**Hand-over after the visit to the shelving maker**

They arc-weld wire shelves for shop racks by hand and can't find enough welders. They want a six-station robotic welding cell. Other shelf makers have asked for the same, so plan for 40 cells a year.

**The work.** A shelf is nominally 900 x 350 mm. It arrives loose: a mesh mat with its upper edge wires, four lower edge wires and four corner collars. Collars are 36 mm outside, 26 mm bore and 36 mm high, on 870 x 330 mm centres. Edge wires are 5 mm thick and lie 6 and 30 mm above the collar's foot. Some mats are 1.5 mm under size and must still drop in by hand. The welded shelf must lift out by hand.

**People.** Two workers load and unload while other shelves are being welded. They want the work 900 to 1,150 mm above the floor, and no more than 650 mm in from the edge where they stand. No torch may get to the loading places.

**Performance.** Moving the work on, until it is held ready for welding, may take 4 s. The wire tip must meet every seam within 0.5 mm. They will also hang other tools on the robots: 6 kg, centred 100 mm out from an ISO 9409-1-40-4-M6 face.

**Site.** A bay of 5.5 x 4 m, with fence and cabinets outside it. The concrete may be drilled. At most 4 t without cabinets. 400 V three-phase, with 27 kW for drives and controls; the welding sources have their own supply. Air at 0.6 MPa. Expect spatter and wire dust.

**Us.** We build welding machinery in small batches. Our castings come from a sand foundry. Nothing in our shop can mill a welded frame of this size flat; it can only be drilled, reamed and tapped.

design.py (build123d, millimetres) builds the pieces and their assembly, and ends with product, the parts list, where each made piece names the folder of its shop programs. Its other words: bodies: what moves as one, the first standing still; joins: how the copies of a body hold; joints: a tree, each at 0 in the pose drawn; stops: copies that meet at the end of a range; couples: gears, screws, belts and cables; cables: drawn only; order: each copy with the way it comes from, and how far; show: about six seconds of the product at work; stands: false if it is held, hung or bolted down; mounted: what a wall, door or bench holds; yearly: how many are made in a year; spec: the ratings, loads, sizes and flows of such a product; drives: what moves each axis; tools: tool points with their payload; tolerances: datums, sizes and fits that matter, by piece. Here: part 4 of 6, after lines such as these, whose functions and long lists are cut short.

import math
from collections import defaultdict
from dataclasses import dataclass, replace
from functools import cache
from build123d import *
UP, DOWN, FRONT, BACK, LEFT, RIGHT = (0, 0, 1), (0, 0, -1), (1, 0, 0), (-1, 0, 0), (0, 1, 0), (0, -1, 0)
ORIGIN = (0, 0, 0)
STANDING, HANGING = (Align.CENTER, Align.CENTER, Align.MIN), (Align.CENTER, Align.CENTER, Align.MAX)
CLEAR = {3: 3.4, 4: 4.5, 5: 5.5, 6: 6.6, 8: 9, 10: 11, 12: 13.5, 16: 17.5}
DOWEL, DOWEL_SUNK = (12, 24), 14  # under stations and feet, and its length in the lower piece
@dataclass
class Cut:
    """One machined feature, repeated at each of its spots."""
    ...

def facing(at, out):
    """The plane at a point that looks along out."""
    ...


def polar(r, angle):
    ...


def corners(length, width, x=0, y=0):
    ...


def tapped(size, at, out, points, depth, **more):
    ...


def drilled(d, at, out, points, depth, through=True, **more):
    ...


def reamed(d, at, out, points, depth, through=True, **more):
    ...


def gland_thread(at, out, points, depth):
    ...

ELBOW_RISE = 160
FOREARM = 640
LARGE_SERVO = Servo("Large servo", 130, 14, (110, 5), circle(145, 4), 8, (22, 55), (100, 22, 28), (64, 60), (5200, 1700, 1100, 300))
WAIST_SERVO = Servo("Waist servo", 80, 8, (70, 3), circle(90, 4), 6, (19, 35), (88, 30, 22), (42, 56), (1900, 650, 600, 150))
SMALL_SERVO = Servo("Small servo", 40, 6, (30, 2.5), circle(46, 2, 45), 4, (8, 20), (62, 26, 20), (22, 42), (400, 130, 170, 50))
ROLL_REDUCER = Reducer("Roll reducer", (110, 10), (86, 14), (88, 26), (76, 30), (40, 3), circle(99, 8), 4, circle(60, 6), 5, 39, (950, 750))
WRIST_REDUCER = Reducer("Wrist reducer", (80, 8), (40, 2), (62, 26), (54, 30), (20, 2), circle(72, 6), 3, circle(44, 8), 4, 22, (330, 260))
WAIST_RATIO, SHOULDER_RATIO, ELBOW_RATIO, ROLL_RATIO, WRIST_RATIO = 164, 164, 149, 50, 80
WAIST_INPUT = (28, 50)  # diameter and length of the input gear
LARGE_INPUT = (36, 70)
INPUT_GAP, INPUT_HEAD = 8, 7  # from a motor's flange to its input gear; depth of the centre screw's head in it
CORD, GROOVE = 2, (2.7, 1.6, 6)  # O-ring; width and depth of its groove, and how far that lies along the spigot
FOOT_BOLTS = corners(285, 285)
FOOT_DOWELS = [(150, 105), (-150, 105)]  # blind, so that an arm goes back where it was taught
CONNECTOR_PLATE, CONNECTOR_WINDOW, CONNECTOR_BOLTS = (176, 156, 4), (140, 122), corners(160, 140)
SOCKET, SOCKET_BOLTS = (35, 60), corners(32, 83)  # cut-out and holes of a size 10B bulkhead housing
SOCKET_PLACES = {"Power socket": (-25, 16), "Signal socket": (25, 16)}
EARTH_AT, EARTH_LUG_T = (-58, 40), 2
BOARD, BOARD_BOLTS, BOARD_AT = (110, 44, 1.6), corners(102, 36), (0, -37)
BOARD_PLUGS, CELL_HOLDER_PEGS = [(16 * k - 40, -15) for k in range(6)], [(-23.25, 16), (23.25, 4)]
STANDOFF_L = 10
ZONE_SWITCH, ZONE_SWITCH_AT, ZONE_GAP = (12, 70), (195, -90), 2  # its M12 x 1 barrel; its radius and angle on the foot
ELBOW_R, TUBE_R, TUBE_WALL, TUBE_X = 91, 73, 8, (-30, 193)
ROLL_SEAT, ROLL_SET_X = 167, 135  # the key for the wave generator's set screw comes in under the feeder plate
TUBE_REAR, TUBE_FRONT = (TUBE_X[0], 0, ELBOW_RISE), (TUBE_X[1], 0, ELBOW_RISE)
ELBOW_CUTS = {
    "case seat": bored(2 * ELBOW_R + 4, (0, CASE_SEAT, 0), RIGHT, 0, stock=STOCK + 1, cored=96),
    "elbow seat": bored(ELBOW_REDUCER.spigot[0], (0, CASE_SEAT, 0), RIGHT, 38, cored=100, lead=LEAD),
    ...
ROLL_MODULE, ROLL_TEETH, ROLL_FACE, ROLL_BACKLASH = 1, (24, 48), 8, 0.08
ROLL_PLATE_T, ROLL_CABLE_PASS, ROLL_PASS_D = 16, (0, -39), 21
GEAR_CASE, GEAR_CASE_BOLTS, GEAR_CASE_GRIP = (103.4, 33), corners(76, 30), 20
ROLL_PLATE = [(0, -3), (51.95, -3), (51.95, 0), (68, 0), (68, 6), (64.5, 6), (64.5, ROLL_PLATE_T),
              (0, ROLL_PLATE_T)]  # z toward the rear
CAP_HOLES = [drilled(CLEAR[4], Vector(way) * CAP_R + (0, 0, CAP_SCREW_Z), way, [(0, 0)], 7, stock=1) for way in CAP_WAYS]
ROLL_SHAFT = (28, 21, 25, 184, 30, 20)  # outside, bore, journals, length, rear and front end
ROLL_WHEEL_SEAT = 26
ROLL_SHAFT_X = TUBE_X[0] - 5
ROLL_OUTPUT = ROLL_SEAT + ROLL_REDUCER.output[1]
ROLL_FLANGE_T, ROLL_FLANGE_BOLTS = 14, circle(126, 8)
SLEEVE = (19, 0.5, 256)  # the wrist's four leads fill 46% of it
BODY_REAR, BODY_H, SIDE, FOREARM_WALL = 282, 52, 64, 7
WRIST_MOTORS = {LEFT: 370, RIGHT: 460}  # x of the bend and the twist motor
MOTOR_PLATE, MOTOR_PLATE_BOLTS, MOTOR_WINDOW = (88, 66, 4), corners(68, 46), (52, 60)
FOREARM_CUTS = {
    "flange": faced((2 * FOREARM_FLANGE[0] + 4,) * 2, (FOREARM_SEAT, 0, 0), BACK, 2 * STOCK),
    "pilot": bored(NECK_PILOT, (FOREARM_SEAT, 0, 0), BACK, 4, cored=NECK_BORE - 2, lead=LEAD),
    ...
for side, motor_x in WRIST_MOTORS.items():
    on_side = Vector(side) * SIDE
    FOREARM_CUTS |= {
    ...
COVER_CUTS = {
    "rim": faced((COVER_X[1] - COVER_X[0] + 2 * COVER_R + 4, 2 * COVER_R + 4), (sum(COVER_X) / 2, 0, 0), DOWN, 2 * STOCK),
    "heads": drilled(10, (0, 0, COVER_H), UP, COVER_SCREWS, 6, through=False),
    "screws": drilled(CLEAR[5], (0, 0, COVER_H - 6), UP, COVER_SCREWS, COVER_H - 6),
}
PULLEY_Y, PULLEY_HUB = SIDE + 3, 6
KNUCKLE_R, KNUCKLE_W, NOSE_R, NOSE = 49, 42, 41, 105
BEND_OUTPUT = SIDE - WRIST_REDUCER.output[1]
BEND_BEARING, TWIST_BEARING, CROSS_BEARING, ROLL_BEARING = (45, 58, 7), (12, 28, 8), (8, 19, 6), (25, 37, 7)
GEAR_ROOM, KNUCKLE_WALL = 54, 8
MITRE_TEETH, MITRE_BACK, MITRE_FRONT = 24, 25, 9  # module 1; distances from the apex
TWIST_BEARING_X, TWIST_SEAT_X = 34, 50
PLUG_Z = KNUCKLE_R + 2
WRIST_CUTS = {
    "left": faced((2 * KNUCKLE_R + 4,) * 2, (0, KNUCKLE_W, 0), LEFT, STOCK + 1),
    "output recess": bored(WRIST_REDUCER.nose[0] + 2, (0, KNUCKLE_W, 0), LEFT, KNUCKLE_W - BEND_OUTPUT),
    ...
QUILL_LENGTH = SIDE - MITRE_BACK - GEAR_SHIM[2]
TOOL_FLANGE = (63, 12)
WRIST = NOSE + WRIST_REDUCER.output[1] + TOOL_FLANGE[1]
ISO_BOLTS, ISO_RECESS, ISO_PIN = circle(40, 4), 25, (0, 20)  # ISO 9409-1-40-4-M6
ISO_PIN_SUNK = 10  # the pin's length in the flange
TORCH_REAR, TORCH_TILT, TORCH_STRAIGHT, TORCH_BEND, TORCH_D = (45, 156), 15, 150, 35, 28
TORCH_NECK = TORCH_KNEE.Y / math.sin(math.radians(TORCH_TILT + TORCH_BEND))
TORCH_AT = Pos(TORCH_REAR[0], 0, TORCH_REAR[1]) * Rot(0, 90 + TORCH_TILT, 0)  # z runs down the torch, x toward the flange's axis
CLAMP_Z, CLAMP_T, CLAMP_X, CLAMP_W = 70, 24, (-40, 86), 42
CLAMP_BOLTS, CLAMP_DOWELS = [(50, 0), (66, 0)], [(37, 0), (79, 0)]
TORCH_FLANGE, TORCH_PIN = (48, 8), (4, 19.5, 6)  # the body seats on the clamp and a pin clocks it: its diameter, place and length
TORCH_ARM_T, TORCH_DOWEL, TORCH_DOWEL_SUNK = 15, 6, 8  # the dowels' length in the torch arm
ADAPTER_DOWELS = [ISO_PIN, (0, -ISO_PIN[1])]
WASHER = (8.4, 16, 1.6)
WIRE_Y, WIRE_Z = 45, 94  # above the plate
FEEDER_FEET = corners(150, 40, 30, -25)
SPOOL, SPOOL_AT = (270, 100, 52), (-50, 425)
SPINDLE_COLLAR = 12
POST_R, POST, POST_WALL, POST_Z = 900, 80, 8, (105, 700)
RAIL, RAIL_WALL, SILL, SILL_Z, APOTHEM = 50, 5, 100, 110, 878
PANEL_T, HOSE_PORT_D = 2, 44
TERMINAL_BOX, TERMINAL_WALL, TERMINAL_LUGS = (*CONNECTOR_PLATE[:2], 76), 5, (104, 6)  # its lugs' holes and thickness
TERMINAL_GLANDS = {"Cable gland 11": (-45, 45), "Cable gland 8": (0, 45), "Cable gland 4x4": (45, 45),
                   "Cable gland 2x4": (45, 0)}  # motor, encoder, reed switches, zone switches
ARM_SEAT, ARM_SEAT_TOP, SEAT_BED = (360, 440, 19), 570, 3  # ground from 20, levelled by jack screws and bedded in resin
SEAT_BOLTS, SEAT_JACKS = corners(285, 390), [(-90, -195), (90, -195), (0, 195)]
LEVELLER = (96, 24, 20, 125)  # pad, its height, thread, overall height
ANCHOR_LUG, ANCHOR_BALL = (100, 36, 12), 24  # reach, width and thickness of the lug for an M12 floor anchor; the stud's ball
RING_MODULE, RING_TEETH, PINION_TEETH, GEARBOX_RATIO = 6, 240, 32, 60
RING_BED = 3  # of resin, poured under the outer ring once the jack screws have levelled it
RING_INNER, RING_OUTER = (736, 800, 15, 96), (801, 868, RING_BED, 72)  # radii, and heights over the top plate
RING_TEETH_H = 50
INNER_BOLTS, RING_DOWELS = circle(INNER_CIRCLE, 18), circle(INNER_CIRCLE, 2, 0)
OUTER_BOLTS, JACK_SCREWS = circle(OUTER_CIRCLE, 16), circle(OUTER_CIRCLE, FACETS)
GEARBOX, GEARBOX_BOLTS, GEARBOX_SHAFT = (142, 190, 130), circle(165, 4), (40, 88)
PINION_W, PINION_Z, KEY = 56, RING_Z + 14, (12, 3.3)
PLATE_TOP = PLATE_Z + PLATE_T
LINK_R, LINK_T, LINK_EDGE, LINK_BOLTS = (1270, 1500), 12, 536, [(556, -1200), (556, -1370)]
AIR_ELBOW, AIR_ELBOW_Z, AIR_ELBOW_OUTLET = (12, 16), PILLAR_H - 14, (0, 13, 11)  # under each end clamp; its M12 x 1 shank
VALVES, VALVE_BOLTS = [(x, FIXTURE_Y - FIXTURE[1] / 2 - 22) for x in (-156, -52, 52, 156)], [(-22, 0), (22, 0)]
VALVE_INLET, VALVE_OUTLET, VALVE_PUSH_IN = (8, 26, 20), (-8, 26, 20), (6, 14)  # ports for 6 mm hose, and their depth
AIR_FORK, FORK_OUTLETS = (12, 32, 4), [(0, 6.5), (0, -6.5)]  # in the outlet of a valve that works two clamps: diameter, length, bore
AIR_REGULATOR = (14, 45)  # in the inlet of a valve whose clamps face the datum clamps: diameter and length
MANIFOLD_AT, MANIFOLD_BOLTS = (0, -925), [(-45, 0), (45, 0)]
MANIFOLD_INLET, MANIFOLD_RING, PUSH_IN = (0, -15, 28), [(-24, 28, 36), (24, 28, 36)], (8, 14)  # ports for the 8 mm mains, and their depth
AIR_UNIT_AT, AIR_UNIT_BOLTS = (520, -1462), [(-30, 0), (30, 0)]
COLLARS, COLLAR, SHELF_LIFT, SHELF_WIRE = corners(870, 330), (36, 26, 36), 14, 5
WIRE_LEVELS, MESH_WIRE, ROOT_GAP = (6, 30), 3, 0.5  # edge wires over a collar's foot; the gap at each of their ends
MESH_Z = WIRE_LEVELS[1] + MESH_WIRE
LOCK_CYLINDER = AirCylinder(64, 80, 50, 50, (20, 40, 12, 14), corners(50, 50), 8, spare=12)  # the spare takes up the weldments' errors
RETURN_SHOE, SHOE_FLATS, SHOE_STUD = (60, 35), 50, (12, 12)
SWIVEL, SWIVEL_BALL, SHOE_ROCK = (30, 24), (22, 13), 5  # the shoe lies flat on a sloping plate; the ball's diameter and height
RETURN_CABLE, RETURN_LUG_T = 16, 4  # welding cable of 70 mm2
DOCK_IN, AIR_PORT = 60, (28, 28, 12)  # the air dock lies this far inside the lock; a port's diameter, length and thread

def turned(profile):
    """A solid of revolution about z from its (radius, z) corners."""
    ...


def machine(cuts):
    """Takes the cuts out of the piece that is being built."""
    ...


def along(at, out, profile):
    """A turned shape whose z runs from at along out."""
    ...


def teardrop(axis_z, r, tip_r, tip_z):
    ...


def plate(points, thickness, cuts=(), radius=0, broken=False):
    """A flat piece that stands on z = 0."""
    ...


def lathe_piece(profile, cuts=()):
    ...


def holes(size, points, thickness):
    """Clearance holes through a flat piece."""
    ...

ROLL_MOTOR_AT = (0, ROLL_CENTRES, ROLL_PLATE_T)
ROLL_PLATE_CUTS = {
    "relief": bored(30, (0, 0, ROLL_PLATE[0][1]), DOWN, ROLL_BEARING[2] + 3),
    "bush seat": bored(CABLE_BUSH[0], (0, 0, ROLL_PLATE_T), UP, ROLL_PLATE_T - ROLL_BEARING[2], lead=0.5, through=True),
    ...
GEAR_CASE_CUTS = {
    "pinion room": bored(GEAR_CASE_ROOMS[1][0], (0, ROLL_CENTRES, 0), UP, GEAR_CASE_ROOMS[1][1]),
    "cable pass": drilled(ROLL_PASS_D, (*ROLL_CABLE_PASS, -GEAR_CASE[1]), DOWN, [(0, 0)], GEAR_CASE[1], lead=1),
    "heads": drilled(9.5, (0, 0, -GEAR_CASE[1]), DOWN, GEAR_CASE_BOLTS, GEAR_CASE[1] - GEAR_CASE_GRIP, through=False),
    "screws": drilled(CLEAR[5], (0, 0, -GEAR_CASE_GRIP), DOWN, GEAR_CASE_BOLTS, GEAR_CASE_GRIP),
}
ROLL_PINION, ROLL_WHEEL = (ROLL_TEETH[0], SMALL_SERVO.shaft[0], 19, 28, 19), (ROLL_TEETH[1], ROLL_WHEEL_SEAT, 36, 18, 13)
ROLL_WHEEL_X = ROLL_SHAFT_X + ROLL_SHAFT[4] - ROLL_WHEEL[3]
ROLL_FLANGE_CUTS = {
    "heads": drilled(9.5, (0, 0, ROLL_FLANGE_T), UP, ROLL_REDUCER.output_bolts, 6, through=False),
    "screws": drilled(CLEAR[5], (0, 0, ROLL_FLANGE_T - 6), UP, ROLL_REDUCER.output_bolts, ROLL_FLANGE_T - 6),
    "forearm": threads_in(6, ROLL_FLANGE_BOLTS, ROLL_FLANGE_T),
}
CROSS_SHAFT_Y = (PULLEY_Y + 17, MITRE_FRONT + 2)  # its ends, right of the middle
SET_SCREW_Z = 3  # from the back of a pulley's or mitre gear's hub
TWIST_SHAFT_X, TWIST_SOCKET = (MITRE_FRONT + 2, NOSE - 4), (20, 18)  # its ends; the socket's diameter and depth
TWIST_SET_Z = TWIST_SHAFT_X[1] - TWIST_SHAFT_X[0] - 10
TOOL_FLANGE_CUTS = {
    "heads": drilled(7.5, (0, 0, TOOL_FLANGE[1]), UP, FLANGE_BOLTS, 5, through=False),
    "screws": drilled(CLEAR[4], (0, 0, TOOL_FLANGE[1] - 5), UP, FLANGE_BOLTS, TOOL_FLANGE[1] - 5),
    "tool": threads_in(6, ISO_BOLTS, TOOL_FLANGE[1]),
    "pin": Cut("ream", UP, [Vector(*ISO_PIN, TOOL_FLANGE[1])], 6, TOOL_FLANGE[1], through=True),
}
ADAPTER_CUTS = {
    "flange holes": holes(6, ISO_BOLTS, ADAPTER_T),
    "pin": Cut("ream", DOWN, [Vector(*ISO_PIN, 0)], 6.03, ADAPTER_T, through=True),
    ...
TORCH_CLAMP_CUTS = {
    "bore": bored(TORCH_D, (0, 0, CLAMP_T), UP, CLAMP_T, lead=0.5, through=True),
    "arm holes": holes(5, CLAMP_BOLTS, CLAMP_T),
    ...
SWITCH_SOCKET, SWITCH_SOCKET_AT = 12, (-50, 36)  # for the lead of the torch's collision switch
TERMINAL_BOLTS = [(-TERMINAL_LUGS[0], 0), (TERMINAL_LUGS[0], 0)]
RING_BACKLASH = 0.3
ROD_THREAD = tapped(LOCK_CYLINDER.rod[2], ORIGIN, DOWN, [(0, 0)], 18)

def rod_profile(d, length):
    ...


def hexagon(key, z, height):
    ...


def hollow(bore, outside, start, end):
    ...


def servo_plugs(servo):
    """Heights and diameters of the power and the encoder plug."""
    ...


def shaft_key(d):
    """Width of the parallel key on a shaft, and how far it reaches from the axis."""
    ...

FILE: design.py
def make_switch_socket():
    r = SWITCH_SOCKET / 2
    with BuildPart() as piece:
        add(turned([(0, -10), (r, -10), (r, 0), (r + 1, 4), (r + 1, 18), (4, 30), (0, 30)]))
        add(hexagon(17, 0, 4))
    return piece.part


def make_socket_nut():
    with BuildPart() as piece:
        add(hexagon(17, 0, 3))
        Cylinder(SWITCH_SOCKET / 2, 3, align=STANDING, mode=Mode.SUBTRACT)
    return piece.part


def make_panel_grommet():
    r = HOSE_PORT_D / 2
    return turned([(r - 4, -3), (r - 1, -3), (r + 0.8, -0.5), (r + 0.8, 0), (r, 0), (r, PANEL_T), (r + 4, PANEL_T), (r + 3, PANEL_T + 3),
                   (r - 4, PANEL_T + 3)])


def make_roll_seal():
    """Its lip runs on the roll flange, outside the forearm's screws."""
    seat, gap, lip = ELBOW_CUTS["roll recess"].d / 2 + 0.6, ROLL_OUTPUT - TUBE_X[1], TUBE_R - 4
    return turned([(seat - 3, -7), (seat, -7), (seat, 0), (TUBE_R, 0), (TUBE_R, gap - 0.8), (lip + 1.5, gap - 0.8), (lip + 0.5, gap + 0.6),
                   (lip - 0.5, gap + 0.6), (lip - 1.5, gap - 0.8), (seat - 3, gap - 0.8)])


def make_harness_socket():
    w, h = SOCKET[0] - 1, SOCKET[1] - 1
    with BuildPart() as piece:
        with BuildSketch():
            RectangleRounded(43, 93, 4)
        extrude(amount=4)
        with BuildSketch(Plane.XY.offset(-14)):
            RectangleRounded(w, h, 3)
        extrude(amount=14)
        with BuildSketch():
            RectangleRounded(43, 73, 4)
        extrude(amount=29)
        with BuildSketch(Plane.XY.offset(29)):
            Polygon(*corners(w, h)[1:], (w / 2, h / 2 - 6), (w / 2 - 6, h / 2), align=None)  # keyed
        extrude(amount=14, dir=DOWN, mode=Mode.SUBTRACT)
        machine([holes(4, SOCKET_BOLTS, 4)])
    return piece.part


EURO, EURO_X = (33, 14), 154  # the Euro connector's M33 thread and its length
HEAD_Z, HEAD_BALL, HEAD_STEM = CLAMP_Z + CLAMP_T + 4, (26, 56), 12  # the head's ball, where that lies, and its stem
TORCH_GIVE = 7  # degrees that the head gives in a crash; its spring, three-point seat and contacts are inside the unit
NECK_Z, NECK_SHANK, NECK_KEY = HEAD_Z + 16, (14, 12), (4, 9)  # its key's width and reach
NECK_THREAD = (24, 1.5, 9)  # of the union nut
HUB_THREAD = (36, 10)
FEEDER_BLOCK = 18
FEEDER_MOTOR_THREADS = tapped(5, (30, WIRE_Y - 32, 90), LEFT, [(0, -18), (0, 18)], 14)


def make_feeder_drive():
    y, z = WIRE_Y, WIRE_Z
    with BuildPart() as piece:
        with BuildSketch():
            with Locations((30, -12)):
                RectangleRounded(170, 86, 6)
        extrude(amount=6)
        with BuildSketch(Plane.XZ.offset(14 - y)):
            Polygon((-40, 6), (100, 6), (100, 40), (122, 60), (122, 128), (-62, 128), (-62, 60), (-40, 40), align=None)
        extrude(amount=FEEDER_BLOCK, dir=RIGHT)
        rolls = [(x, y - 14, z + dz) for x in (-5, 65) for dz in (-20, 20)]
        for at in rolls:
            add(along(at, LEFT, [(0, 0), (19.5, 0), (19.5, 12), (17, 14), (19.5, 16), (19.5, 26), (9, 26), (9, 34), (0, 34)]))
        add(along((30, y - 14, z - 52), LEFT, [(0, 0), (21, 0), (21, 12), (8, 12), (8, 24), (0, 24)]))
        for x in (-52, 112):  # pressure arms
            with Locations((x, y - 4, z + 6)):
                Box(20, 36, 56)
            add(along((x, y, z + 30), UP, [(0, 0), (4, 0), (4, 18), (11, 18), (11, 52), (0, 52)]))
        add(along((0, y, z), FRONT, [(0, -125), (7, -125), (7, -100), (11, -96), (11, -60), (0, -60)]))
        add(along((0, y, z), FRONT, [(0, 120), (12, 120), (12, 146), (21, 146), (21, EURO_X), (EURO[0] / 2, EURO_X), (EURO[0] / 2, EURO_X + EURO[1]),
                                     (0, EURO_X + EURO[1])]))
        machine([holes(6, FEEDER_FEET, 6), Cut("drill", RIGHT, FEEDER_MOTOR_THREADS.spots, CLEAR[5], FEEDER_BLOCK)])
    return piece.part


def make_feeder_motor():
    with BuildPart() as piece:
        add(along((30, WIRE_Y - 32, 75), RIGHT, [(0, 0), (46, 0), (46, 40), (30, 46), (0, 46)]))
        add(along((30, WIRE_Y - 68, 100), UP, [(0, 0), (30, 0), (34, 30), (34, 116), (28, 124), (0, 124)]))
        machine([FEEDER_MOTOR_THREADS])
    return piece.part


def make_torch_plug():  # Euro connector with its kink guard
    return turned([(0, EURO[1] + 2), (EURO[0] / 2, EURO[1] + 2), (EURO[0] / 2, 0), (23, 0), (23, 40), (20, 44), (21, 110), (16, 125), (13, 220),
                   (0, 220)])


def make_torch_body():
    (flange, t), (pin, pin_x, pin_l), (ball, centre) = TORCH_FLANGE, TORCH_PIN, HEAD_BALL
    r, seat, mouth, throat = TORCH_D / 2, CLAMP_Z - t, CLAMP_Z + CLAMP_T, HEAD_STEM / 2 + 0.1
    with BuildPart() as piece:
        add(turned([(0, 0), (11, 0), (18, 20), (18, seat - 4), (flange / 2, seat), (flange / 2, CLAMP_Z), (r, CLAMP_Z), (r, mouth),
                    (throat + (mouth - centre) * math.tan(math.radians(TORCH_GIVE)), mouth), (throat, centre), (0, centre)]))
        add(along((pin_x, 0, CLAMP_Z), UP, rod_profile(pin - 0.02, pin_l)[2:] + [(0, -1), (pin / 2 - 0.01, -1)]))
        with Locations((0, 0, centre)):
            Sphere(ball / 2, mode=Mode.SUBTRACT)
    return piece.part


def make_torch_head():
    (ball, centre), (shank, depth), stem, nose = HEAD_BALL, NECK_SHANK, HEAD_STEM / 2, NECK_THREAD[0] / 2
    with BuildPart() as piece:
        add(turned([(0, centre), (stem, centre), (stem, HEAD_Z), (nose, HEAD_Z), (nose, NECK_Z), (shank / 2, NECK_Z), (shank / 2, NECK_Z - depth - 1),
                    (0, NECK_Z - depth - 1)]))
        with Locations((0, 0, centre)):
            Sphere(ball / 2)
        with Locations((0, 0, NECK_Z)):
            Box(NECK_KEY[1] + 0.3, NECK_KEY[0], depth, align=(Align.MIN, Align.CENTER, Align.MAX), mode=Mode.SUBTRACT)
    return piece.part


def make_neck_nut():
    (d, _, length), collar = NECK_THREAD, NECK_Z + 4
    with BuildPart() as piece:
        add(hexagon(27, NECK_Z - length, length + 8))
        add(turned([(0, NECK_Z - length), (d / 2, NECK_Z - length), (d / 2, NECK_Z + 1), (10.2, NECK_Z + 1), (10.2, collar), (7.7, collar),
                    (7.7, collar + 4), (0, collar + 4)]), mode=Mode.SUBTRACT)
    return piece.part


def make_torch_neck():
    start, knee, way = Vector(0, 0, NECK_Z), Vector(0, 0, TORCH_STRAIGHT), Vector(polar(1, TORCH_BEND)[1], 0, polar(1, TORCH_BEND)[0])
    with BuildPart() as piece:
        with BuildLine():
            FilletPolyline(start, knee, knee + way * (TORCH_NECK - 85), radius=70)
        with BuildSketch(Plane(start)):
            Circle(7.5)
        sweep()
        r, length = (NECK_SHANK[0] - 0.03) / 2, NECK_SHANK[1]
        add(along(start, UP, [(0, -length), (r - 0.5, -length), (r, 0.5 - length), (r, 0), (10, 0), (10, 4), (0, 4)]))
        with Locations(start):
            Box(NECK_KEY[1], NECK_KEY[0] - 0.02, length - 2, align=(Align.MIN, Align.CENTER, Align.MAX))
        add(Plane(knee, z_dir=way) * turned([(0, TORCH_NECK - 88), (10, TORCH_NECK - 88), (10, TORCH_NECK - 30), (8, TORCH_NECK - 12),
                                             (6.5, TORCH_NECK - 12),
                                             (6.5, TORCH_NECK - 24), (1, TORCH_NECK - 24), (1, TORCH_NECK), (0, TORCH_NECK)]))
    return piece.part


def make_spool():
    d, width, bore = SPOOL
    with BuildPart() as piece:
        add(turned([(bore / 2, 0), (d / 2, 0), (d / 2, 7), (70, 7), (70, width - 7), (d / 2, width - 7), (d / 2, width), (64, width), (64, 20),
                    (bore / 2 + 5, 20), (bore / 2 + 5, width), (bore / 2, width)]))
        with BuildSketch(Plane.XY.offset(width)):
            with PolarLocations(100, 24):
                Polygon((-29, -6.5), (29, -14), (29, 14), (-29, 6.5), align=None)
        extrude(amount=-4.5, mode=Mode.SUBTRACT)
    return piece.part


def make_wire_coil():
    return hollow(140, SPOOL[0] - 16, 7, SPOOL[1] - 7)


SPINDLE_THREAD = tapped(16, ORIGIN, DOWN, [(0, 0)], 28)


def make_spool_spindle():
    return lathe_piece([(0, 0), (24, 0), (24, SPINDLE_COLLAR - 5), (14, SPINDLE_COLLAR - 5), (14, 84), (18, 84), (18, 94), (0, 94)], [SPINDLE_THREAD])


def make_spool_hub():
    r, z0, z1 = SPOOL[2] / 2 - 0.3, SPINDLE_COLLAR - 4.8, SPINDLE_COLLAR + SPOOL[1]
    return turned([(14.1, z0), (45, z0), (45, SPINDLE_COLLAR), (r, SPINDLE_COLLAR), (r, z1 - 1), (HUB_THREAD[0] / 2, z1 - 1),
                   (HUB_THREAD[0] / 2, z1 + HUB_THREAD[1]), (0, z1 + HUB_THREAD[1]), (0, 94.2), (18.2, 94.2), (18.2, 83.8), (14.1, 83.8)])


def make_hub_nut():
    with BuildPart() as piece:
        r, length = HUB_THREAD[0] / 2, HUB_THREAD[1] + 1
        add(turned([(r, 0), (36, 0), (36, 8), (26, 14), (0, 14), (0, length), (r, length)]))
        with Locations((0, 0, 13)):
            Box(52, 10, 8, align=STANDING)
    return piece.part


def make_levelling_foot():
    pad, height, thread, length = LEVELLER
    with BuildPart() as piece:
        add(turned([(0, 0), (pad / 2, 0), (pad / 2, height - 6), (pad / 2 - 6, height), (thread / 2, height + 2), (thread / 2, length), (0, length)]))
        add(hexagon(27, height, 12))
    return piece.part


def make_anchor_foot():
    """Its lug reaches out from under the base, and stays where it is laid while the stud is turned."""
    (pad, height, *_), (reach, width, t) = LEVELLER, ANCHOR_LUG
    with BuildPart() as piece:
        extrude(teardrop(0, pad / 2, width / 2, reach), amount=t, dir=UP)
        add(turned([(0, t), (pad / 2 - 4, t), (ANCHOR_BALL, height - 4), (0, height - 4)]))
        with Locations((0, 0, height - 8)):
            Sphere(ANCHOR_BALL / 2, mode=Mode.SUBTRACT)
        machine([holes(12, [(0, reach)], t)])
    return piece.part


def make_anchor_foot_stud():
    _, height, thread, length = LEVELLER
    with BuildPart() as piece:
        with Locations((0, 0, height - 8)):
            Sphere(ANCHOR_BALL / 2)
            Cylinder(thread / 2, length - height + 8, align=STANDING)
        add(hexagon(27, height, 12))
    return piece.part


def make_slewing_inner_ring():
    (bore, outside, z0, z1), pitch_r = RING_INNER, RING_MODULE * RING_TEETH / 2
    half = lambda r: math.degrees((math.pi * RING_MODULE / 4 - RING_BACKLASH + (r - pitch_r) * math.tan(math.radians(20))) / pitch_r)
    tip, root = pitch_r - 0.8 * RING_MODULE, pitch_r + 1.25 * RING_MODULE
    teeth = [polar(r, 360 * k / RING_TEETH + way * half(r)) for k in range(RING_TEETH) for r, way in ((root, -1), (tip, -1), (tip, 1), (root, 1))]
    with BuildPart() as piece:
        add(turned([(bore, z0 + RING_TEETH_H), (outside, z0 + RING_TEETH_H), (outside, z1), (bore, z1)]))
        with BuildSketch(Plane.XY.offset(z0)):
            Circle(outside)
            Polygon(*teeth, align=None, mode=Mode.SUBTRACT)
        extrude(amount=RING_TEETH_H)
        machine([INNER_RING_THREADS, reamed(DOWEL[0], (0, 0, z1), UP, RING_DOWELS, DOWEL_SUNK, through=False)])
    return piece.part


INNER_RING_THREADS = tapped(16, (0, 0, RING_INNER[3]), UP, INNER_BOLTS, 28)


def make_slewing_outer_ring():
    bore, outside, z0, z1 = RING_OUTER
    return lathe_piece([(bore, z0), (outside, z0), (outside, z1), (bore, z1)], [holes(16, OUTER_BOLTS, z1)])


def make_ring_bed():  # the top plate is too large to be faced after welding
    with BuildPart() as piece:
        add(hollow(2 * RING_OUTER[0], 2 * RING_OUTER[1], 0, RING_BED))
        machine([holes(16, OUTER_BOLTS, RING_BED), drilled(10, (0, 0, RING_BED), UP, JACK_SCREWS, RING_BED)])
    return piece.part


def make_seat_bed():  # wax plugs keep the holes open while it is poured
    return plate(corners(*ARM_SEAT[:2]), SEAT_BED,
                 [holes(16, SEAT_BOLTS + FOOT_BOLTS + FOOT_DOWELS, SEAT_BED), drilled(10, (0, 0, SEAT_BED), UP, SEAT_JACKS, SEAT_BED)], 10)


def make_zone_switch():
    """Its sensing face lies on z = 0, and its plug hangs below."""
    r, length = ZONE_SWITCH[0] / 2, ZONE_SWITCH[1]
    return turned([(0, 0), (r, 0), (r, -length), (r - 0.5, -length), (r - 0.5, -length - 20), (3, -length - 30), (0, -length - 30)])


TERMINAL_THREADS = [tapped(5, ORIGIN, UP, CONNECTOR_BOLTS, 12),
                    gland_thread((0, 0, -TERMINAL_BOX[2]), DOWN, [(x, -y) for x, y in TERMINAL_GLANDS.values()], TERMINAL_WALL)]
TERMINAL_FEET = drilled(CLEAR[6], (0, TERMINAL_LUGS[1] - TERMINAL_BOX[1] / 2, -RAIL / 2), LEFT, TERMINAL_BOLTS, TERMINAL_LUGS[1])


def make_terminal_box():
    """Its mouth lies on z = 0, and the table's connector plate is its lid."""
    w, h, depth = TERMINAL_BOX
    with BuildPart() as piece:
        with BuildSketch():
            RectangleRounded(w, h, 6)
        extrude(amount=-depth)
        with Locations((0, -h / 2, -RAIL / 2)):
            Box(2 * TERMINAL_LUGS[0] + 20, TERMINAL_LUGS[1], 36, align=(Align.CENTER, Align.MIN, Align.CENTER))
        with BuildSketch():
            Rectangle(w - 2 * TERMINAL_WALL, h - 2 * TERMINAL_WALL)
            with Locations(*CONNECTOR_BOLTS):
                Circle(8, mode=Mode.SUBTRACT)
        extrude(amount=TERMINAL_WALL - depth, mode=Mode.SUBTRACT)
        machine([*TERMINAL_THREADS, TERMINAL_FEET])
    return piece.part


SWIVEL_THREAD = tapped(SHOE_STUD[0], (0, 0, SWIVEL[1]), UP, [(0, 0)], SHOE_STUD[1] + 3, through=True)


def make_swivel_socket():
    (d, h), (ball, centre), (stud, length) = SWIVEL, SWIVEL_BALL, SHOE_STUD
    rim, mouth = h - 1.4, ball / 2 - 1
    with BuildPart() as piece:
        add(turned([(0, -length), (stud / 2, -length), (stud / 2, 0), (d / 2, 0), (d / 2, rim), (mouth, rim), (mouth, centre), (0, centre)]))
        add(hexagon(d + 2, 0, 10))
        with Locations((0, 0, centre)):
            Sphere(ball / 2 + 0.03, mode=Mode.SUBTRACT)
    return piece.part


def make_swivel_ball():
    ball, centre = SWIVEL_BALL
    with BuildPart() as piece:
        with Locations((0, 0, centre)):
            Sphere(ball / 2)
            Cylinder(ball / 2 - 2, SWIVEL[1] - centre, align=STANDING)
        machine([SWIVEL_THREAD])
    return piece.part


RETURN_LUG_END = (0, 52, 10)


def make_return_lug():
    _, end, axis = RETURN_LUG_END
    with BuildPart() as piece:
        with BuildSketch():
            with Locations((0, 9)):
                RectangleRounded(24, 42, 6)
            Circle(WASHER[0] / 2, mode=Mode.SUBTRACT)
        extrude(amount=RETURN_LUG_T)
        add(along((0, 0, axis), LEFT, [(0, 20), (5, 20), (9, 26), (9, end), (0, end)]))
    return piece.part


GEARBOX_THREADS = [tapped(12, ORIGIN, UP, GEARBOX_BOLTS, 22), tapped(8, (0, 0, -GEARBOX[1]), DOWN, LARGE_SERVO.bolts, 18)]
GEARBOX_STEP = PINION_Z - POST_Z[1]


def make_gearbox_case():
    side, length, spigot = GEARBOX
    with BuildPart() as piece:
        with BuildSketch(Plane.XY, Plane.XY.offset(32 - length)):
            RectangleRounded(side, side, 8)
        extrude(amount=-32)
        add(turned([(0, -length), (side / 2 - 3, -length), (side / 2 - 3, 0), (spigot / 2, 0), (spigot / 2, 12), (0, 12)]))
        add(turned([(0, 12), (25.2, 12), (25.2, -40), (50, -40), (50, -130.3), (19, -130.3), (19, 6 - length), (55, 6 - length), (55, -length),
                    (0, -length)]), mode=Mode.SUBTRACT)
        machine(GEARBOX_THREADS)
    return piece.part


SHAFT_END_THREAD = tapped(12, (0, 0, GEARBOX_STEP + PINION_W - 1), UP, [(0, 0)], 26)


def make_gearbox_output():
    r, top = GEARBOX_SHAFT[0] / 2 - 0.005, GEARBOX_STEP + PINION_W - 1
    width, out = shaft_key(GEARBOX_SHAFT[0])
    with BuildPart() as piece:
        add(turned([(0, top), (r - 1, top), (r, top - 1), (r, GEARBOX_STEP), (25, GEARBOX_STEP), (25, -40.3), (49.5, -40.3), (49.5, -130), (19, -130),
                    (19, -111), (0, -111)]))
        with Locations((0, 0, top - 3)):
            Box(out, width, PINION_W - 8, align=(Align.MIN, Align.CENTER, Align.MAX))
        machine([SHAFT_END_THREAD])
    return piece.part


def make_end_washer():
    return hollow(13, 56, 0, 6)


def cylinder_threads(cylinder):
    return tapped(cylinder.screw, ORIGIN, UP, cylinder.bolts, 12)


def make_cylinder_body(cylinder):
    side, length, r, rod = cylinder.side, cylinder.length, cylinder.bore / 2, cylinder.rod[0] / 2 + 0.1
    with BuildPart() as piece:
        with BuildSketch():
            RectangleRounded(side, side, 6)
        extrude(amount=-length)
        add(turned([(0, 0), (rod, 0), (rod, -12), (r, -12), (r, -22 - cylinder.stroke), (0, -22 - cylinder.stroke)]), mode=Mode.SUBTRACT)
        machine([cylinder_threads(cylinder), drilled(9, (0, 0, -length), DOWN, cylinder.bolts, 6, through=False),
                 drilled(cylinder.bore - 4, (0, 0, -length), DOWN, [(0, 0)], 2, through=False)])
    return piece.part


def make_cylinder_rod(cylinder):
    (d, shoulder, thread, reach), r, top = cylinder.rod, cylinder.bore / 2 - 0.05, -12 - cylinder.spare
    return turned([(0, top - 10), (r, top - 10), (r, top), (d / 2, top), (d / 2, shoulder), (thread / 2, shoulder), (thread / 2, shoulder + reach),
                   (0, shoulder + reach)])


def make_hand_valve():
    with BuildPart() as piece:
        Box(56, 26, 6, align=STANDING)
        Box(30, 26, 34, align=STANDING)
        add(turned([(0, 34), (11, 34), (8, 48), (4, 50), (4, 58), (7, 62), (7, 78), (4, 82), (0, 82)]))
        for x, y, z in (VALVE_INLET, VALVE_OUTLET):
            add(along((x, 0, z), LEFT, [(0, 0), (6, 0), (6, y), (0, y)]))
        machine([holes(5, VALVE_BOLTS, 6), *[push_in_port(at, LEFT, VALVE_PUSH_IN) for at in (VALVE_INLET, VALVE_OUTLET)]])
    return piece.part


def plug_in_body(d, length):
    """The body of a fitting stands on z = 0, and its stem, which a valve's port grips, hangs from it."""
    stem, depth = VALVE_PUSH_IN
    return turned([(0, -depth), (stem / 2 - 0.5, -depth), (stem / 2, 0.5 - depth), (stem / 2, 0), (d / 2, 0), (d / 2, length), (0, length)])


def make_air_fork():
    (d, length, bore), depth, span = AIR_FORK, VALVE_PUSH_IN[1], math.dist(*FORK_OUTLETS)
    with BuildPart() as piece:
        add(plug_in_body(d - 2, length / 4))
        with BuildSketch(Plane.XY.offset(length / 4)):
            SlotCenterToCenter(span, d, rotation=90)
        extrude(amount=length * 3 / 4)
        with BuildSketch(Plane.XY.offset(length - depth)):
            SlotCenterToCenter(span, bore + 1, rotation=90)
        extrude(amount=-bore, mode=Mode.SUBTRACT)
        machine([drilled(bore, (0, 0, -depth), DOWN, [(0, 0)], length - 1, through=False),
                 *[push_in_port((*at, length), UP, VALVE_PUSH_IN) for at in FORK_OUTLETS]])
    return piece.part


def make_air_regulator():
    with BuildPart() as piece:
        add(plug_in_body(*AIR_REGULATOR))
        machine([push_in_port((0, 0, AIR_REGULATOR[1]), UP, VALVE_PUSH_IN)])
    return piece.part


def make_air_elbow():
    """Its collar lies on z = 0, and its outlet looks along +y."""
    (d, length), (_, rise, out) = AIR_ELBOW, AIR_ELBOW_OUTLET
    with BuildPart() as piece:
        add(turned([(0, -length), (d / 2, -length), (d / 2, 0), (7, 0), (7, out + 5), (5, out + 7), (0, out + 7)]))
        add(hexagon(17, 0, 4))
        add(along((0, 0, out), LEFT, [(0, 0), (5.5, 0), (5.5, rise), (0, rise)]))
    return piece.part


def make_air_plug():
    """Its stem hangs from z = 0."""
    d, depth = PUSH_IN
    return turned([(0, -depth), (d / 2 - 0.5, -depth), (d / 2, 0.5 - depth), (d / 2, 0), (d / 2 + 1, 0), (d / 2 + 1, 10), (0, 10)])


def push_in_port(at, out, size=PUSH_IN):
    return drilled(size[0], at, out, [(0, 0)], size[1], through=False)


def make_air_port():
    """Hangs from z = 0; the nozzle opens the check valve in its lower face."""
    d, length, stud = AIR_PORT
    with BuildPart() as piece:
        add(turned([(0, -length), (d / 2 - 1, -length), (d / 2, 1 - length), (d / 2, -10), (stud / 2, -10), (stud / 2, LINK_T), (0, LINK_T)]))
        add(hexagon(24, -10, 10))
        add(along((0, 0, PORT_OUTLET[2]), FRONT, [(0, -PORT_OUTLET[0]), (6, -PORT_OUTLET[0]), (6, PORT_OUTLET[0]), (0, PORT_OUTLET[0])]))
        machine([push_in_port((way[0] * PORT_OUTLET[0], 0, PORT_OUTLET[2]), way) for way in (FRONT, BACK)])
    return piece.part


PORT_OUTLET = (24, 0, -20)
NOZZLE_L = PLATE_TOP - AIR_PORT[1] - POST_Z[1] - LOCK_CYLINDER.rod[1]
NOZZLE_INLET = (30, 0, NOZZLE_L - 22)


def make_air_nozzle():
    r = AIR_PORT[0] / 2
    with BuildPart() as piece:
        add(turned([(0, 0), (r, 0), (r, NOZZLE_L - 6), (r - 4, NOZZLE_L), (0, NOZZLE_L)]))
        add(along((0, 0, NOZZLE_INLET[2]), FRONT, [(0, 0), (7, 0), (7, NOZZLE_INLET[0]), (0, NOZZLE_INLET[0])]))
        machine([ROD_THREAD])
    return piece.part


def make_manifold():
    with BuildPart() as piece:
        Box(110, 30, 58, align=STANDING)
        for x, y, z in MANIFOLD_RING:
            add(along((x, 0, z), LEFT, [(0, 0), (10, 0), (10, y - 4), (7, y), (0, y)]))
        machine([holes(5, MANIFOLD_BOLTS, 58), push_in_port(MANIFOLD_INLET, RIGHT), *[push_in_port(at, LEFT) for at in MANIFOLD_RING]])
    return piece.part


def make_air_unit():
    """Hangs from z = 0."""
    with BuildPart() as piece:
        Box(80, 24, 4, align=HANGING)
        with Locations((0, -6, -4)):
            Box(44, 12, 14, align=HANGING)
        with Locations((0, -32, -16)):
            Box(92, 44, 44, align=HANGING)
        for x in (-23, 23):
            add(along((x, -32, -60), DOWN, [(0, 0), (18, 0), (18, 52), (12, 62), (4, 64), (4, 72), (0, 72)]))
        add(along((-46, -44, -38), RIGHT, [(0, -14), (21, -14), (21, 22), (0, 22)]))
        machine([drilled(CLEAR[5], ORIGIN, UP, AIR_UNIT_BOLTS, 4)])
    return piece.part


def make_shelf_collar():  # the work comes as four collars, four lower edge wires and a mat
    return hollow(COLLAR[1], COLLAR[0], 0, COLLAR[2])


def make_edge_wire(span):
    """It lies along x, between two collars whose axes are span apart."""
    with BuildPart() as piece:
        Cylinder(SHELF_WIRE / 2, span - COLLAR[0] - 2 * ROOT_GAP, rotation=(0, 90, 0))
    return piece.part


def make_shelf():  # the mat: the mesh, resistance welded to the upper edge wires
    (x, y), z = COLLARS[0], WIRE_LEVELS[1]
    with BuildPart() as piece:
        with Locations((0, -y, z), (0, y, z)):
            add(make_edge_wire(2 * x))
        with Locations((-x, 0, z), (x, 0, z)):
            add(make_edge_wire(2 * y), rotation=(0, 0, 90))
        with Locations((0, -y / 3, z), (0, y / 3, z)):
            Cylinder(2, 2 * x, rotation=(0, 90, 0))
        with Locations(*[(25 * k, 0, MESH_Z) for k in range(-16, 17)]):
            Cylinder(MESH_WIRE / 2, 2 * y + 2, rotation=(90, 0, 0))
    return piece.part


# ================================================================ the cell: where each copy lies, what moves it, and when it goes in
places, bodies = defaultdict(list), defaultdict(list)
joints, couples, drives, joins, stops, cables, tools = [], [], [], [], [], [], []


def listed(vector):
    return [round(v, 6) for v in vector]


class Link:
    """A rigid body, and a frame that its pieces are placed in."""

    def __init__(self, body, frame=Location()):
        self.body, self.frame = body, frame

    def at(self, place, out=None, turn=0):
        """Another frame on this body: a location, or a point and the way that z looks."""
        place = facing(place, out).location if out else place
        return Link(self.body, self.frame * place * Rot(0, 0, turn))

    def point(self, p=ORIGIN):
        return listed((self.frame * Pos(*p)).position)

    def way(self, direction=UP):
        return listed((self.frame * Pos(*Vector(direction).normalized())).position - self.frame.position)

    def put(self, piece):
        places[piece].append(self.frame)
        bodies[self.body].append(name := f"{piece}-{len(places[piece])}")
        return name

    def step(self, copies, direction, travel):
        return {"put": [copies] if isinstance(copies, str) else list(copies), "from": self.way(direction), "travel": travel}

    def fit(self, piece, direction, travel):
        return self.step(self.put(piece), direction, travel)

    def screws(self, size, cut, grip=0, kind="Cap screw", pick=slice(None), lock=True):
        """Screws whose heads bear grip above the mouths of a cut. Those on the board and the earth lug, and the pinch screws, go in dry."""
        names = [self.at(p + Vector(cut.out) * grip, cut.out).put(f"{kind} {size}" + ", thread lock" * lock) for p in cut.spots[pick]]
        return self.step(names, cut.out, int(size.split("x")[1]) + 5)

    def sheltered_screws(self, size, cut, side, *then):
        """Screws under an overhang: half come in from one side of it, and half from the other."""
        steps = []
        for way in (Vector(side), -Vector(side)):
            step = self.screws(size, replace(cut, spots=[p for p in cut.spots if p.dot(way) > 0]))
            steps.append({"put": step["put"], "path": [listed(Vector(step["from"]) * (step["travel"] - 3)), listed(Vector(self.way(way)) * 130),
                *then]})
        return steps

    def set_screw(self, shaft_d, z, travel=12):
        """An M4 set screw on the flat of a shaft along z."""
        return self.at((shaft_d / 2 + 5.5, 0, z), FRONT).fit("Set screw M4x6, thread lock", UP, travel)

    def plugs(self, ports):
        return [self.at(cut.spots[0] - Vector(cut.out), cut.out).fit("Port plug", UP, 15) for cut in ports]

    def hinge(self, name, axis=UP, limits=None, angle=0, on=None, **more):
        """A new body that turns about an axis of this frame, drawn at this angle."""
        joint = {"name": name, "type": "hinge", "on": (on or self).body, "moves": name, "at": self.point(), "axis": self.way(axis), **more}
        joints.append(joint | ({"range": [limits[0] - angle, limits[1] - angle]} if limits else {}))
        return Link(name, self.frame * Rot(*(Vector(axis) * angle)))

    def ball(self, name, z, rock, **more):
        """A new body that rocks every way about a point on this frame's z."""
        joints.append({"name": name, "type": "ball", "on": self.body, "moves": name, "at": self.point((0, 0, z)), "axis": self.way(),
                       "range": [-rock, rock], **more})
        return Link(name, self.frame)

    def slide(self, name, stroke):
        """A cylinder's rod, drawn out along z."""
        joints.append({"name": name, "type": "slide", "on": self.body, "moves": name, "at": self.point(), "axis": self.way(), "range": [-stroke, 0]})
        return Link(name, self.frame)


def group(name, steps, link, direction, travel):
    """Steps done on the bench, and the step that puts their result in."""
    return [{"group": name, "steps": steps}, link.step("@" + name, direction, travel)]


def cable(d, finish, *way):
    cables.append({"d": d, "finish": finish, "through": [[link.body, link.point(p), link.way(direction)] for link, p, direction in way]})


def servo_on(seat, servo, name):
    """A servo on its seat: its rotor's link, the step that lays it on the bench, and its fixed and turning copy."""
    rotor = seat.hinge(name)
    copies = [seat.put(f"{servo.name} stator"), rotor.put(f"{servo.name} rotor"), seat.put(f"{servo.name} brake"), seat.put(f"{servo.name} encoder")]
    return rotor, {"put": copies}, copies[:2]


def plug_of(seat, servo, encoder=False):
    """Where a cable enters one of a servo's plugs."""
    z, d = servo_plugs(servo)[encoder]
    return seat, (0, -(0.35 * servo.frame + 3 if encoder else servo.frame / 2) - 0.7 * d, z), LEFT


def angled_plug(seat, encoder, d, way):
    """Where a cable enters a small servo's plug, which it does from the side."""
    _, (x, y, z), _ = plug_of(seat, SMALL_SERVO, encoder)
    return seat, (x, y - d / 2, z), way


def drive(joint, by, rated, peak, speed, **more):
    drives.append({"joint": joint, "by": by, "rated": rated, "peak": peak, "speed": speed, **more})


def cycloidal_joint(reducer, case_seat, output_seat, name):
    """A reducer with its O-ring on: the steps, and its case and output."""
    case, output = case_seat.put(f"{reducer.name} case"), output_seat.put(f"{reducer.name} output")
    o_ring = case_seat.at(Pos(0, 0, -GROOVE[2])).put(f"{reducer.name} O-ring")
    return group(f"{name} reducer", [{"put": [case, output]}, {"put": [o_ring], "in_place": "opened"}], case_seat, UP, 80), case, output


def input_gear_on(rotor, piece, size):
    """An input gear on a servo's key, and the steps that put it on with its centre screw."""
    seat = rotor.at(Pos(0, 0, INPUT_GAP))
    gear = seat.put(piece)
    return gear, [seat.step(gear, UP, 60), seat.screws("M6x30", holes(6, [(0, 0)], size[1] - INPUT_HEAD))]


def geared_servo(seat, servo, reducer, joint, mate, ratio, *ratings):
    """A servo with its reducer's input gear; liquid gasket seals its flange against the grease."""
    rotor, bench, by = servo_on(seat, servo, f"{joint} motor")
    gear, gear_steps = input_gear_on(rotor, f"{reducer} input gear", WAIST_INPUT if servo is WAIST_SERVO else LARGE_INPUT)
    couples.append({"follows": rotor.body, "drive": joint, "ratio": ratio, "between": [gear, mate], "unit": True})
    drive(joint, by, *ratings, brake=True)
    return group(rotor.body, [bench, *gear_steps], seat, DOWN, 100)


def bearing(name, place, inner_link, outer_link):
    return [Link(inner_link.body, place.frame).put(f"{name} inner ring"), Link(outer_link.body, place.frame).put(f"{name} outer ring")]


def pulley_on(shaft_link):
    """A pulley and its set screw, hub first along z."""
    pulley = shaft_link.put("Pulley")
    return pulley, [shaft_link.step(pulley, UP, 25), shaft_link.set_screw(SMALL_SERVO.shaft[0], SET_SCREW_Z)]


def connector_plate(seat, name):
    """The plate with both sockets and the battery board, as it is built on the bench and put on its window."""
    inside = seat.at((*BOARD_AT, CONNECTOR_PLATE[2]), DOWN)
    panel = seat.put("Connector plate")
    posts = [inside.at(Pos(*p)).put("Standoff") for p in BOARD_BOLTS]
    board = inside.at(Pos(0, 0, STANDOFF_L))
    joins.extend([post, panel, "press"] for post in posts)  # self-clinching
    steps = [{"put": [panel]}, inside.step(posts, DOWN, 15), board.fit("Battery board", UP, 20),
             board.screws("M3x6", holes(3, BOARD_BOLTS, BOARD[2]), lock=False)]
    plug, (power, signals) = (*BOARD_PLUGS[2], 8), SOCKET_PLACES.values()
    cable(4, "red plastic", (board, plug, UP), (board, (*plug[:2], 25), UP), (seat, (signals[0] - 8, signals[1] - 28, -42), (0.4, 1, 0.2)),
          (seat, (signals[0], signals[1] - 15, -10), UP))
    for piece, place in SOCKET_PLACES.items():
        socket = seat.at(Pos(*place, CONNECTOR_PLATE[2]))
        steps += [socket.fit(piece, UP, 25), socket.screws("M4x8", holes(4, SOCKET_BOLTS, 4))]
    earth = seat.at((*EARTH_AT, 0), DOWN)
    steps += [earth.fit("Earth lug", UP, 15), earth.screws("M4x6", holes(4, [(0, 0)], EARTH_LUG_T), lock=False)]
    cable(3, "green and yellow plastic", (earth, (0, 18, 2.5), LEFT), (earth, (0, 32, 18), UP), (seat, (power[0] - 16, power[1] - 18, -34), FRONT),
          (seat, (power[0], power[1] - 20, -10), UP))
    return [*group(f"{name} connector plate", steps, seat, UP, 60), seat.screws("M5x12", holes(5, CONNECTOR_BOLTS, CONNECTOR_PLATE[2]))]

def build_roll(elbow, forearm, name):
    """The roll drive, from the cap to the forearm's flange."""
    axis = elbow.at((0, 0, ELBOW_RISE), FRONT)
    shaft = axis.at(Rot(0, 0, 90)).hinge(f"{name} roll shaft")
    roll_shaft, wheel = shaft.at(Pos(0, 0, ROLL_SHAFT_X)).put("Roll shaft"), shaft.at(Pos(0, 0, ROLL_WHEEL_X)).put("Roll wheel")
    rear = elbow.at(TUBE_REAR, BACK)
    inside = rear.at(Pos(0, 0, ROLL_PLATE[0][1]))
    motor_plate, bush, gear_case = rear.put("Roll motor plate"), rear.at(Pos(0, 0, ROLL_PLATE_T)).put("Cable bush"), inside.put("Roll gear case")
    lip_seal = inside.at(Pos(0, 0, -GEAR_CASE[1])).put("Roll shaft seal")
    rings = bearing("Roll bearing", inside.at(Pos(0, 0, 1)), shaft, elbow)
    joins.extend([[rings[0], roll_shaft, "press"], [rings[1], motor_plate, "glue"], [bush, motor_plate, "press"], [lip_seal, gear_case, "press"]])
    steps = group(f"{name} roll gear", [
        {"put": [roll_shaft]}, rear.step(wheel, UP, 40), shaft.set_screw(ROLL_WHEEL_SEAT, ROLL_WHEEL_X + ROLL_WHEEL[4]), rear.step(rings, UP, 15),
        *group(f"{name} roll plate", [{"put": [motor_plate]}, rear.step(bush, UP, 15)], rear, UP, 15),
        *group(f"{name} roll gear case", [{"put": [gear_case]}, rear.step(lip_seal, DOWN, 12)], rear, DOWN, 190),
        inside.screws("M5x30", GEAR_CASE_CUTS["screws"])], rear, UP, 190)
    case, output = axis.at(Pos(0, 0, ROLL_SEAT)).put("Roll reducer case"), forearm.at((ROLL_SEAT, 0, 0), FRONT).put("Roll reducer output")
    generator = shaft.at(Pos(0, 0, ROLL_SEAT)).put("Roll wave generator")
    steps += [rear.screws("M5x20", ROLL_PLATE_CUTS["screws"]), axis.step([case, output, generator], UP, 75),
              elbow.screws("M4x20", ELBOW_CUTS["roll case"], ROLL_REDUCER.flange[1]), shaft.set_screw(ROLL_SHAFT[2], ROLL_SET_X, 75)]

    seat = rear.at(ROLL_MOTOR_AT, DOWN, 90)
    rotor, bench, by = servo_on(seat, SMALL_SERVO, f"{name} roll motor")
    pinion_link = rotor.at((0, 0, ROLL_WHEEL_X + ROLL_FACE - TUBE_X[0] + ROLL_PLATE_T), DOWN).at(Rot(0, 0, 180 / ROLL_TEETH[0]))
    pinion = pinion_link.put("Roll pinion")
    steps += group(rotor.body, [bench, seat.step(pinion, UP, 30), pinion_link.set_screw(SMALL_SERVO.shaft[0], ROLL_PINION[4])], rear, UP, 45)
    steps.append(rear.screws("M4x16", ROLL_PLATE_CUTS["motor"], SMALL_SERVO.flange))
    couples.append({"follows": shaft.body, "drive": forearm.body, "ratio": -ROLL_RATIO, "between": [generator, output], "unit": True})
    couples.append({"follows": rotor.body, "drive": shaft.body, "ratio": -ROLL_TEETH[1] / ROLL_TEETH[0], "between": [pinion, wheel]})
    drive(forearm.body, by, 38, 98, 296, brake=True)

    seal = elbow.at(TUBE_FRONT, FRONT).put("Roll seal")
    flange_link = forearm.at((ROLL_OUTPUT, 0, 0), FRONT)
    flange, sleeve = flange_link.put("Roll flange"), flange_link.at(Pos(0, 0, ROLL_FLANGE_T + 3 - SLEEVE[2])).put("Cable sleeve")
    joins.append([sleeve, flange, "glue"])  # retaining compound
    steps += [axis.step(seal, UP, 15), *group(f"{name} roll flange", [{"put": [flange]}, axis.step(sleeve, DOWN, 25)], axis, UP, 270),
              flange_link.screws("M5x20", ROLL_FLANGE_CUTS["screws"])]

    cap = rear.at(Pos(0, 0, ROLL_PLATE[4][1]))
    steps += [cap.fit("Rear cap", UP, 130), *[cap.screws("M4x12", hole, kind="Button screw") for hole in CAP_HOLES]]
    return steps, seal, seat


def build_wrist(forearm, wrist, flange, name):
    """The forearm with both wrist axes, as it is built on the bench."""
    bend_input = forearm.at((FOREARM, SIDE, 0), RIGHT).hinge(f"{name} bend input")
    unit = [forearm.at((FOREARM, SIDE, 0), RIGHT).put("Wrist reducer case"), wrist.at((0, SIDE, 0), RIGHT).put("Wrist reducer output"),
            bend_input.put("Wrist wave generator")]
    couples.append({"follows": bend_input.body, "drive": wrist.body, "ratio": WRIST_RATIO, "between": [unit[2], unit[1]], "unit": True})
    body = wrist.put("Wrist body")
    steps = [{"put": [forearm.put("Forearm")]}, forearm.step(body, FRONT, 130), forearm.step(unit, LEFT, 50),
             forearm.screws("M3x16", FOREARM_CUTS["case", LEFT], WRIST_REDUCER.flange[1]),
             wrist.screws("M4x16", drilled(0, (0, BEND_OUTPUT - KNUCKLE_WALL, 0), RIGHT, WRIST_REDUCER.output_bolts, 0))]

    nose = wrist.at(ORIGIN, FRONT)
    twist_input = nose.at(Rot(0, 0, 180 / MITRE_TEETH)).hinge(f"{name} twist input")
    unit = [nose.at(Pos(0, 0, NOSE)).put("Wrist reducer case"), flange.at((NOSE - WRIST, 0, 0), FRONT).put("Wrist reducer output"),
            twist_input.at(Pos(0, 0, NOSE)).put("Wrist wave generator")]
    couples.append({"follows": twist_input.body, "drive": flange.body, "ratio": -WRIST_RATIO, "between": [unit[2], unit[1]], "unit": True})
    twist_shaft, twist_gear = twist_input.at(Pos(0, 0, TWIST_SHAFT_X[0])).put("Twist shaft"), twist_input.put("Mitre gear")
    rings = bearing("Twist bearing", nose.at(Pos(0, 0, TWIST_BEARING_X)), twist_input, wrist)
    joins.extend([[rings[0], twist_shaft, "press"], [rings[1], body, "glue"]])
    steps += group(f"{name} twist unit", [
        {"put": unit}, *group(f"{name} twist shaft", [{"put": [twist_shaft]}, nose.step(rings, DOWN, 40)], nose, DOWN, 25),
        twist_input.set_screw(SMALL_SERVO.shaft[0], TWIST_SHAFT_X[0] + TWIST_SET_Z),
        nose.step(twist_gear, DOWN, 25), twist_input.set_screw(CROSS_BEARING[0], MITRE_BACK - SET_SCREW_Z)], nose, UP, 110)
    steps.append(wrist.screws("M3x16", WRIST_CUTS["twist case"], WRIST_REDUCER.flange[1]))

    cheek = forearm.at((FOREARM, -SIDE, 0), LEFT)
    cross = wrist.at(ORIGIN, RIGHT).hinge(f"{name} cross shaft")
    quill, cross_shaft, cross_gear = cheek.put("Quill"), cross.at((0, 0, CROSS_SHAFT_Y[0]), DOWN).put("Cross shaft"), cross.put("Mitre gear")
    support = bearing("Bend bearing", cheek.at(Pos(0, 0, SIDE - KNUCKLE_W)), forearm, wrist)
    outer, inner = [bearing("Cross bearing", cheek.at(Pos(0, 0, z)), cross, forearm) for z in (0, QUILL_LENGTH - CROSS_BEARING[2])]
    joins.extend([[support[0], quill, "press"], [support[1], body, "glue"],
                  *[join for pair in (outer, inner) for join in ([pair[0], cross_shaft, "glue"], [pair[1], quill, "press"])]])
    couples.append({"follows": cross.body, "drive": twist_input.body, "ratio": -1, "between": [cross_gear, twist_gear]})
    steps += group(f"{name} quill", [
        {"put": [quill]}, cheek.step(support, UP, 25), cheek.step(outer, DOWN, 12), cheek.step(cross_shaft, UP, 70), cheek.step(inner, UP, 30),
        cross.at(Pos(0, 0, MITRE_BACK)).fit("Gear shim", DOWN, 20), cheek.step(cross_gear, UP, 25), cross.set_screw(CROSS_BEARING[0], MITRE_BACK - SET_SCREW_Z)], cheek, DOWN, 70)
    steps.append(forearm.screws("M3x16", FOREARM_CUTS["case", RIGHT], WRIST_REDUCER.flange[1]))

    seats = {}
    for side, joint, hub, ratings in ((LEFT, wrist, bend_input.at((0, 0, SIDE - PULLEY_Y), DOWN), (22, 43, 198)),
                                      (RIGHT, flange, cross.at(Pos(0, 0, PULLEY_Y)), (22, 43, 247))):
        seat = seats[side] = forearm.at(Vector(side) * SIDE + (WRIST_MOTORS[side], 0, 0), side)
        rotor, bench, by = servo_on(seat, SMALL_SERVO, f"{joint.body} motor")
        driver, driver_steps = pulley_on(rotor.at(Pos(0, 0, PULLEY_Y - SIDE)))
        driven, driven_steps = pulley_on(hub)
        belt = forearm.at(Vector(side) * (PULLEY_Y + PULLEY_HUB + 1.3) + (FOREARM, 0, 0), side).put("Bend belt" if side == LEFT else "Twist belt")
        motor_screws = drilled(0, (0, 0, -SMALL_SERVO.flange), DOWN, [(x, -y) for x, y in SMALL_SERVO.bolts], 0)
        steps += group(rotor.body, [bench, seat.fit("Wrist motor plate", UP, 25), seat.screws("M4x10", motor_screws), *driver_steps], seat, UP, 120)
        cover = forearm.at(Vector(side) * SIDE, side)
        steps += [forearm.screws("M4x10", FOREARM_CUTS["motor", side], MOTOR_PLATE[2]), *driven_steps, {"put": [belt], "in_place": "wound"},
                  cover.fit("Side cover", UP, 35), cover.screws("M5x30", COVER_CUTS["screws"])]
        couples.append({"follows": rotor.body, "drive": hub.body, "between": [driver, driven], "belt": belt})
        drive(joint.body, by, *ratings, brake=True, **({"with": wrist.body} if side == RIGHT else {}))

    tool = flange.at((-TOOL_FLANGE[1], 0, 0), FRONT)
    tool_flange, pin = tool.put("Tool flange"), tool.at(Pos(*ISO_PIN, TOOL_FLANGE[1] - ISO_PIN_SUNK)).put("Dowel 6x30")
    joins.append([pin, tool_flange, "press"])
    steps += [wrist.at(Pos(0, 0, PLUG_Z)).fit("Grease plug", UP, 15), forearm.screws("M5x10", FOREARM_CUTS["tool threads"], kind="Button screw"),
              *group(f"{name} tool flange", [{"put": [tool_flange]}, tool.step(pin, UP, 15)], tool, UP, 15),
              tool.screws("M4x16", TOOL_FLANGE_CUTS["screws"])]
    return steps, seats, tool_flange


def build_torch(flange, tool_flange, name):
    """Dowels, a pin and a key lead from the flange to the wire tip, so that a new torch or neck keeps the taught tool point."""
    face, torch = flange.at(ORIGIN, FRONT), flange.at(TORCH_AT)
    clamp_link = torch.at(Pos(0, 0, CLAMP_Z))
    adapter, arm, clamp, body = face.put("Torch adapter"), flange.put("Torch arm"), clamp_link.put("Torch clamp"), torch.put("Torch body")
    dowel = face.at(Pos(*ADAPTER_DOWELS[1])).put("Dowel 6x20")
    head = [clamp_link.at(Pos(*p, -TORCH_DOWEL_SUNK)).put("Dowel 6x20") for p in CLAMP_DOWELS]
    joins.extend([[dowel, adapter, "press"], *[[each, arm, "press"] for each in head], [clamp, body, "clamp"]])
    tools.append({"on": tool_flange, "at": flange.point(), "payload_kg": 6})
    sprung = torch.ball(f"{name} torch head", HEAD_BALL[1], TORCH_GIVE)
    joints[-1]["holds_by"] = unit = [sprung.put("Torch head"), body]
    bench = [{"put": [adapter]}, face.step(dowel, UP, 15), face.step(arm, UP, 20), face.screws("M5x16", ADAPTER_CUTS["arm holes"]), torch.step(head, UP, 12)]
    return [*group(f"{name} torch arm", bench, face, UP, 30), face.screws("M6x20", ADAPTER_CUTS["flange holes"]),
            torch.step(clamp, UP, 20), clamp_link.screws("M5x35", TORCH_CLAMP_CUTS["arm holes"]), torch.step(unit, DOWN, 55),
            clamp_link.screws("M6x20", TORCH_CLAMP_CUTS["pinch hole"], lock=False), torch.step([sprung.put("Torch neck"), sprung.put("Neck nut")], UP, 20)]
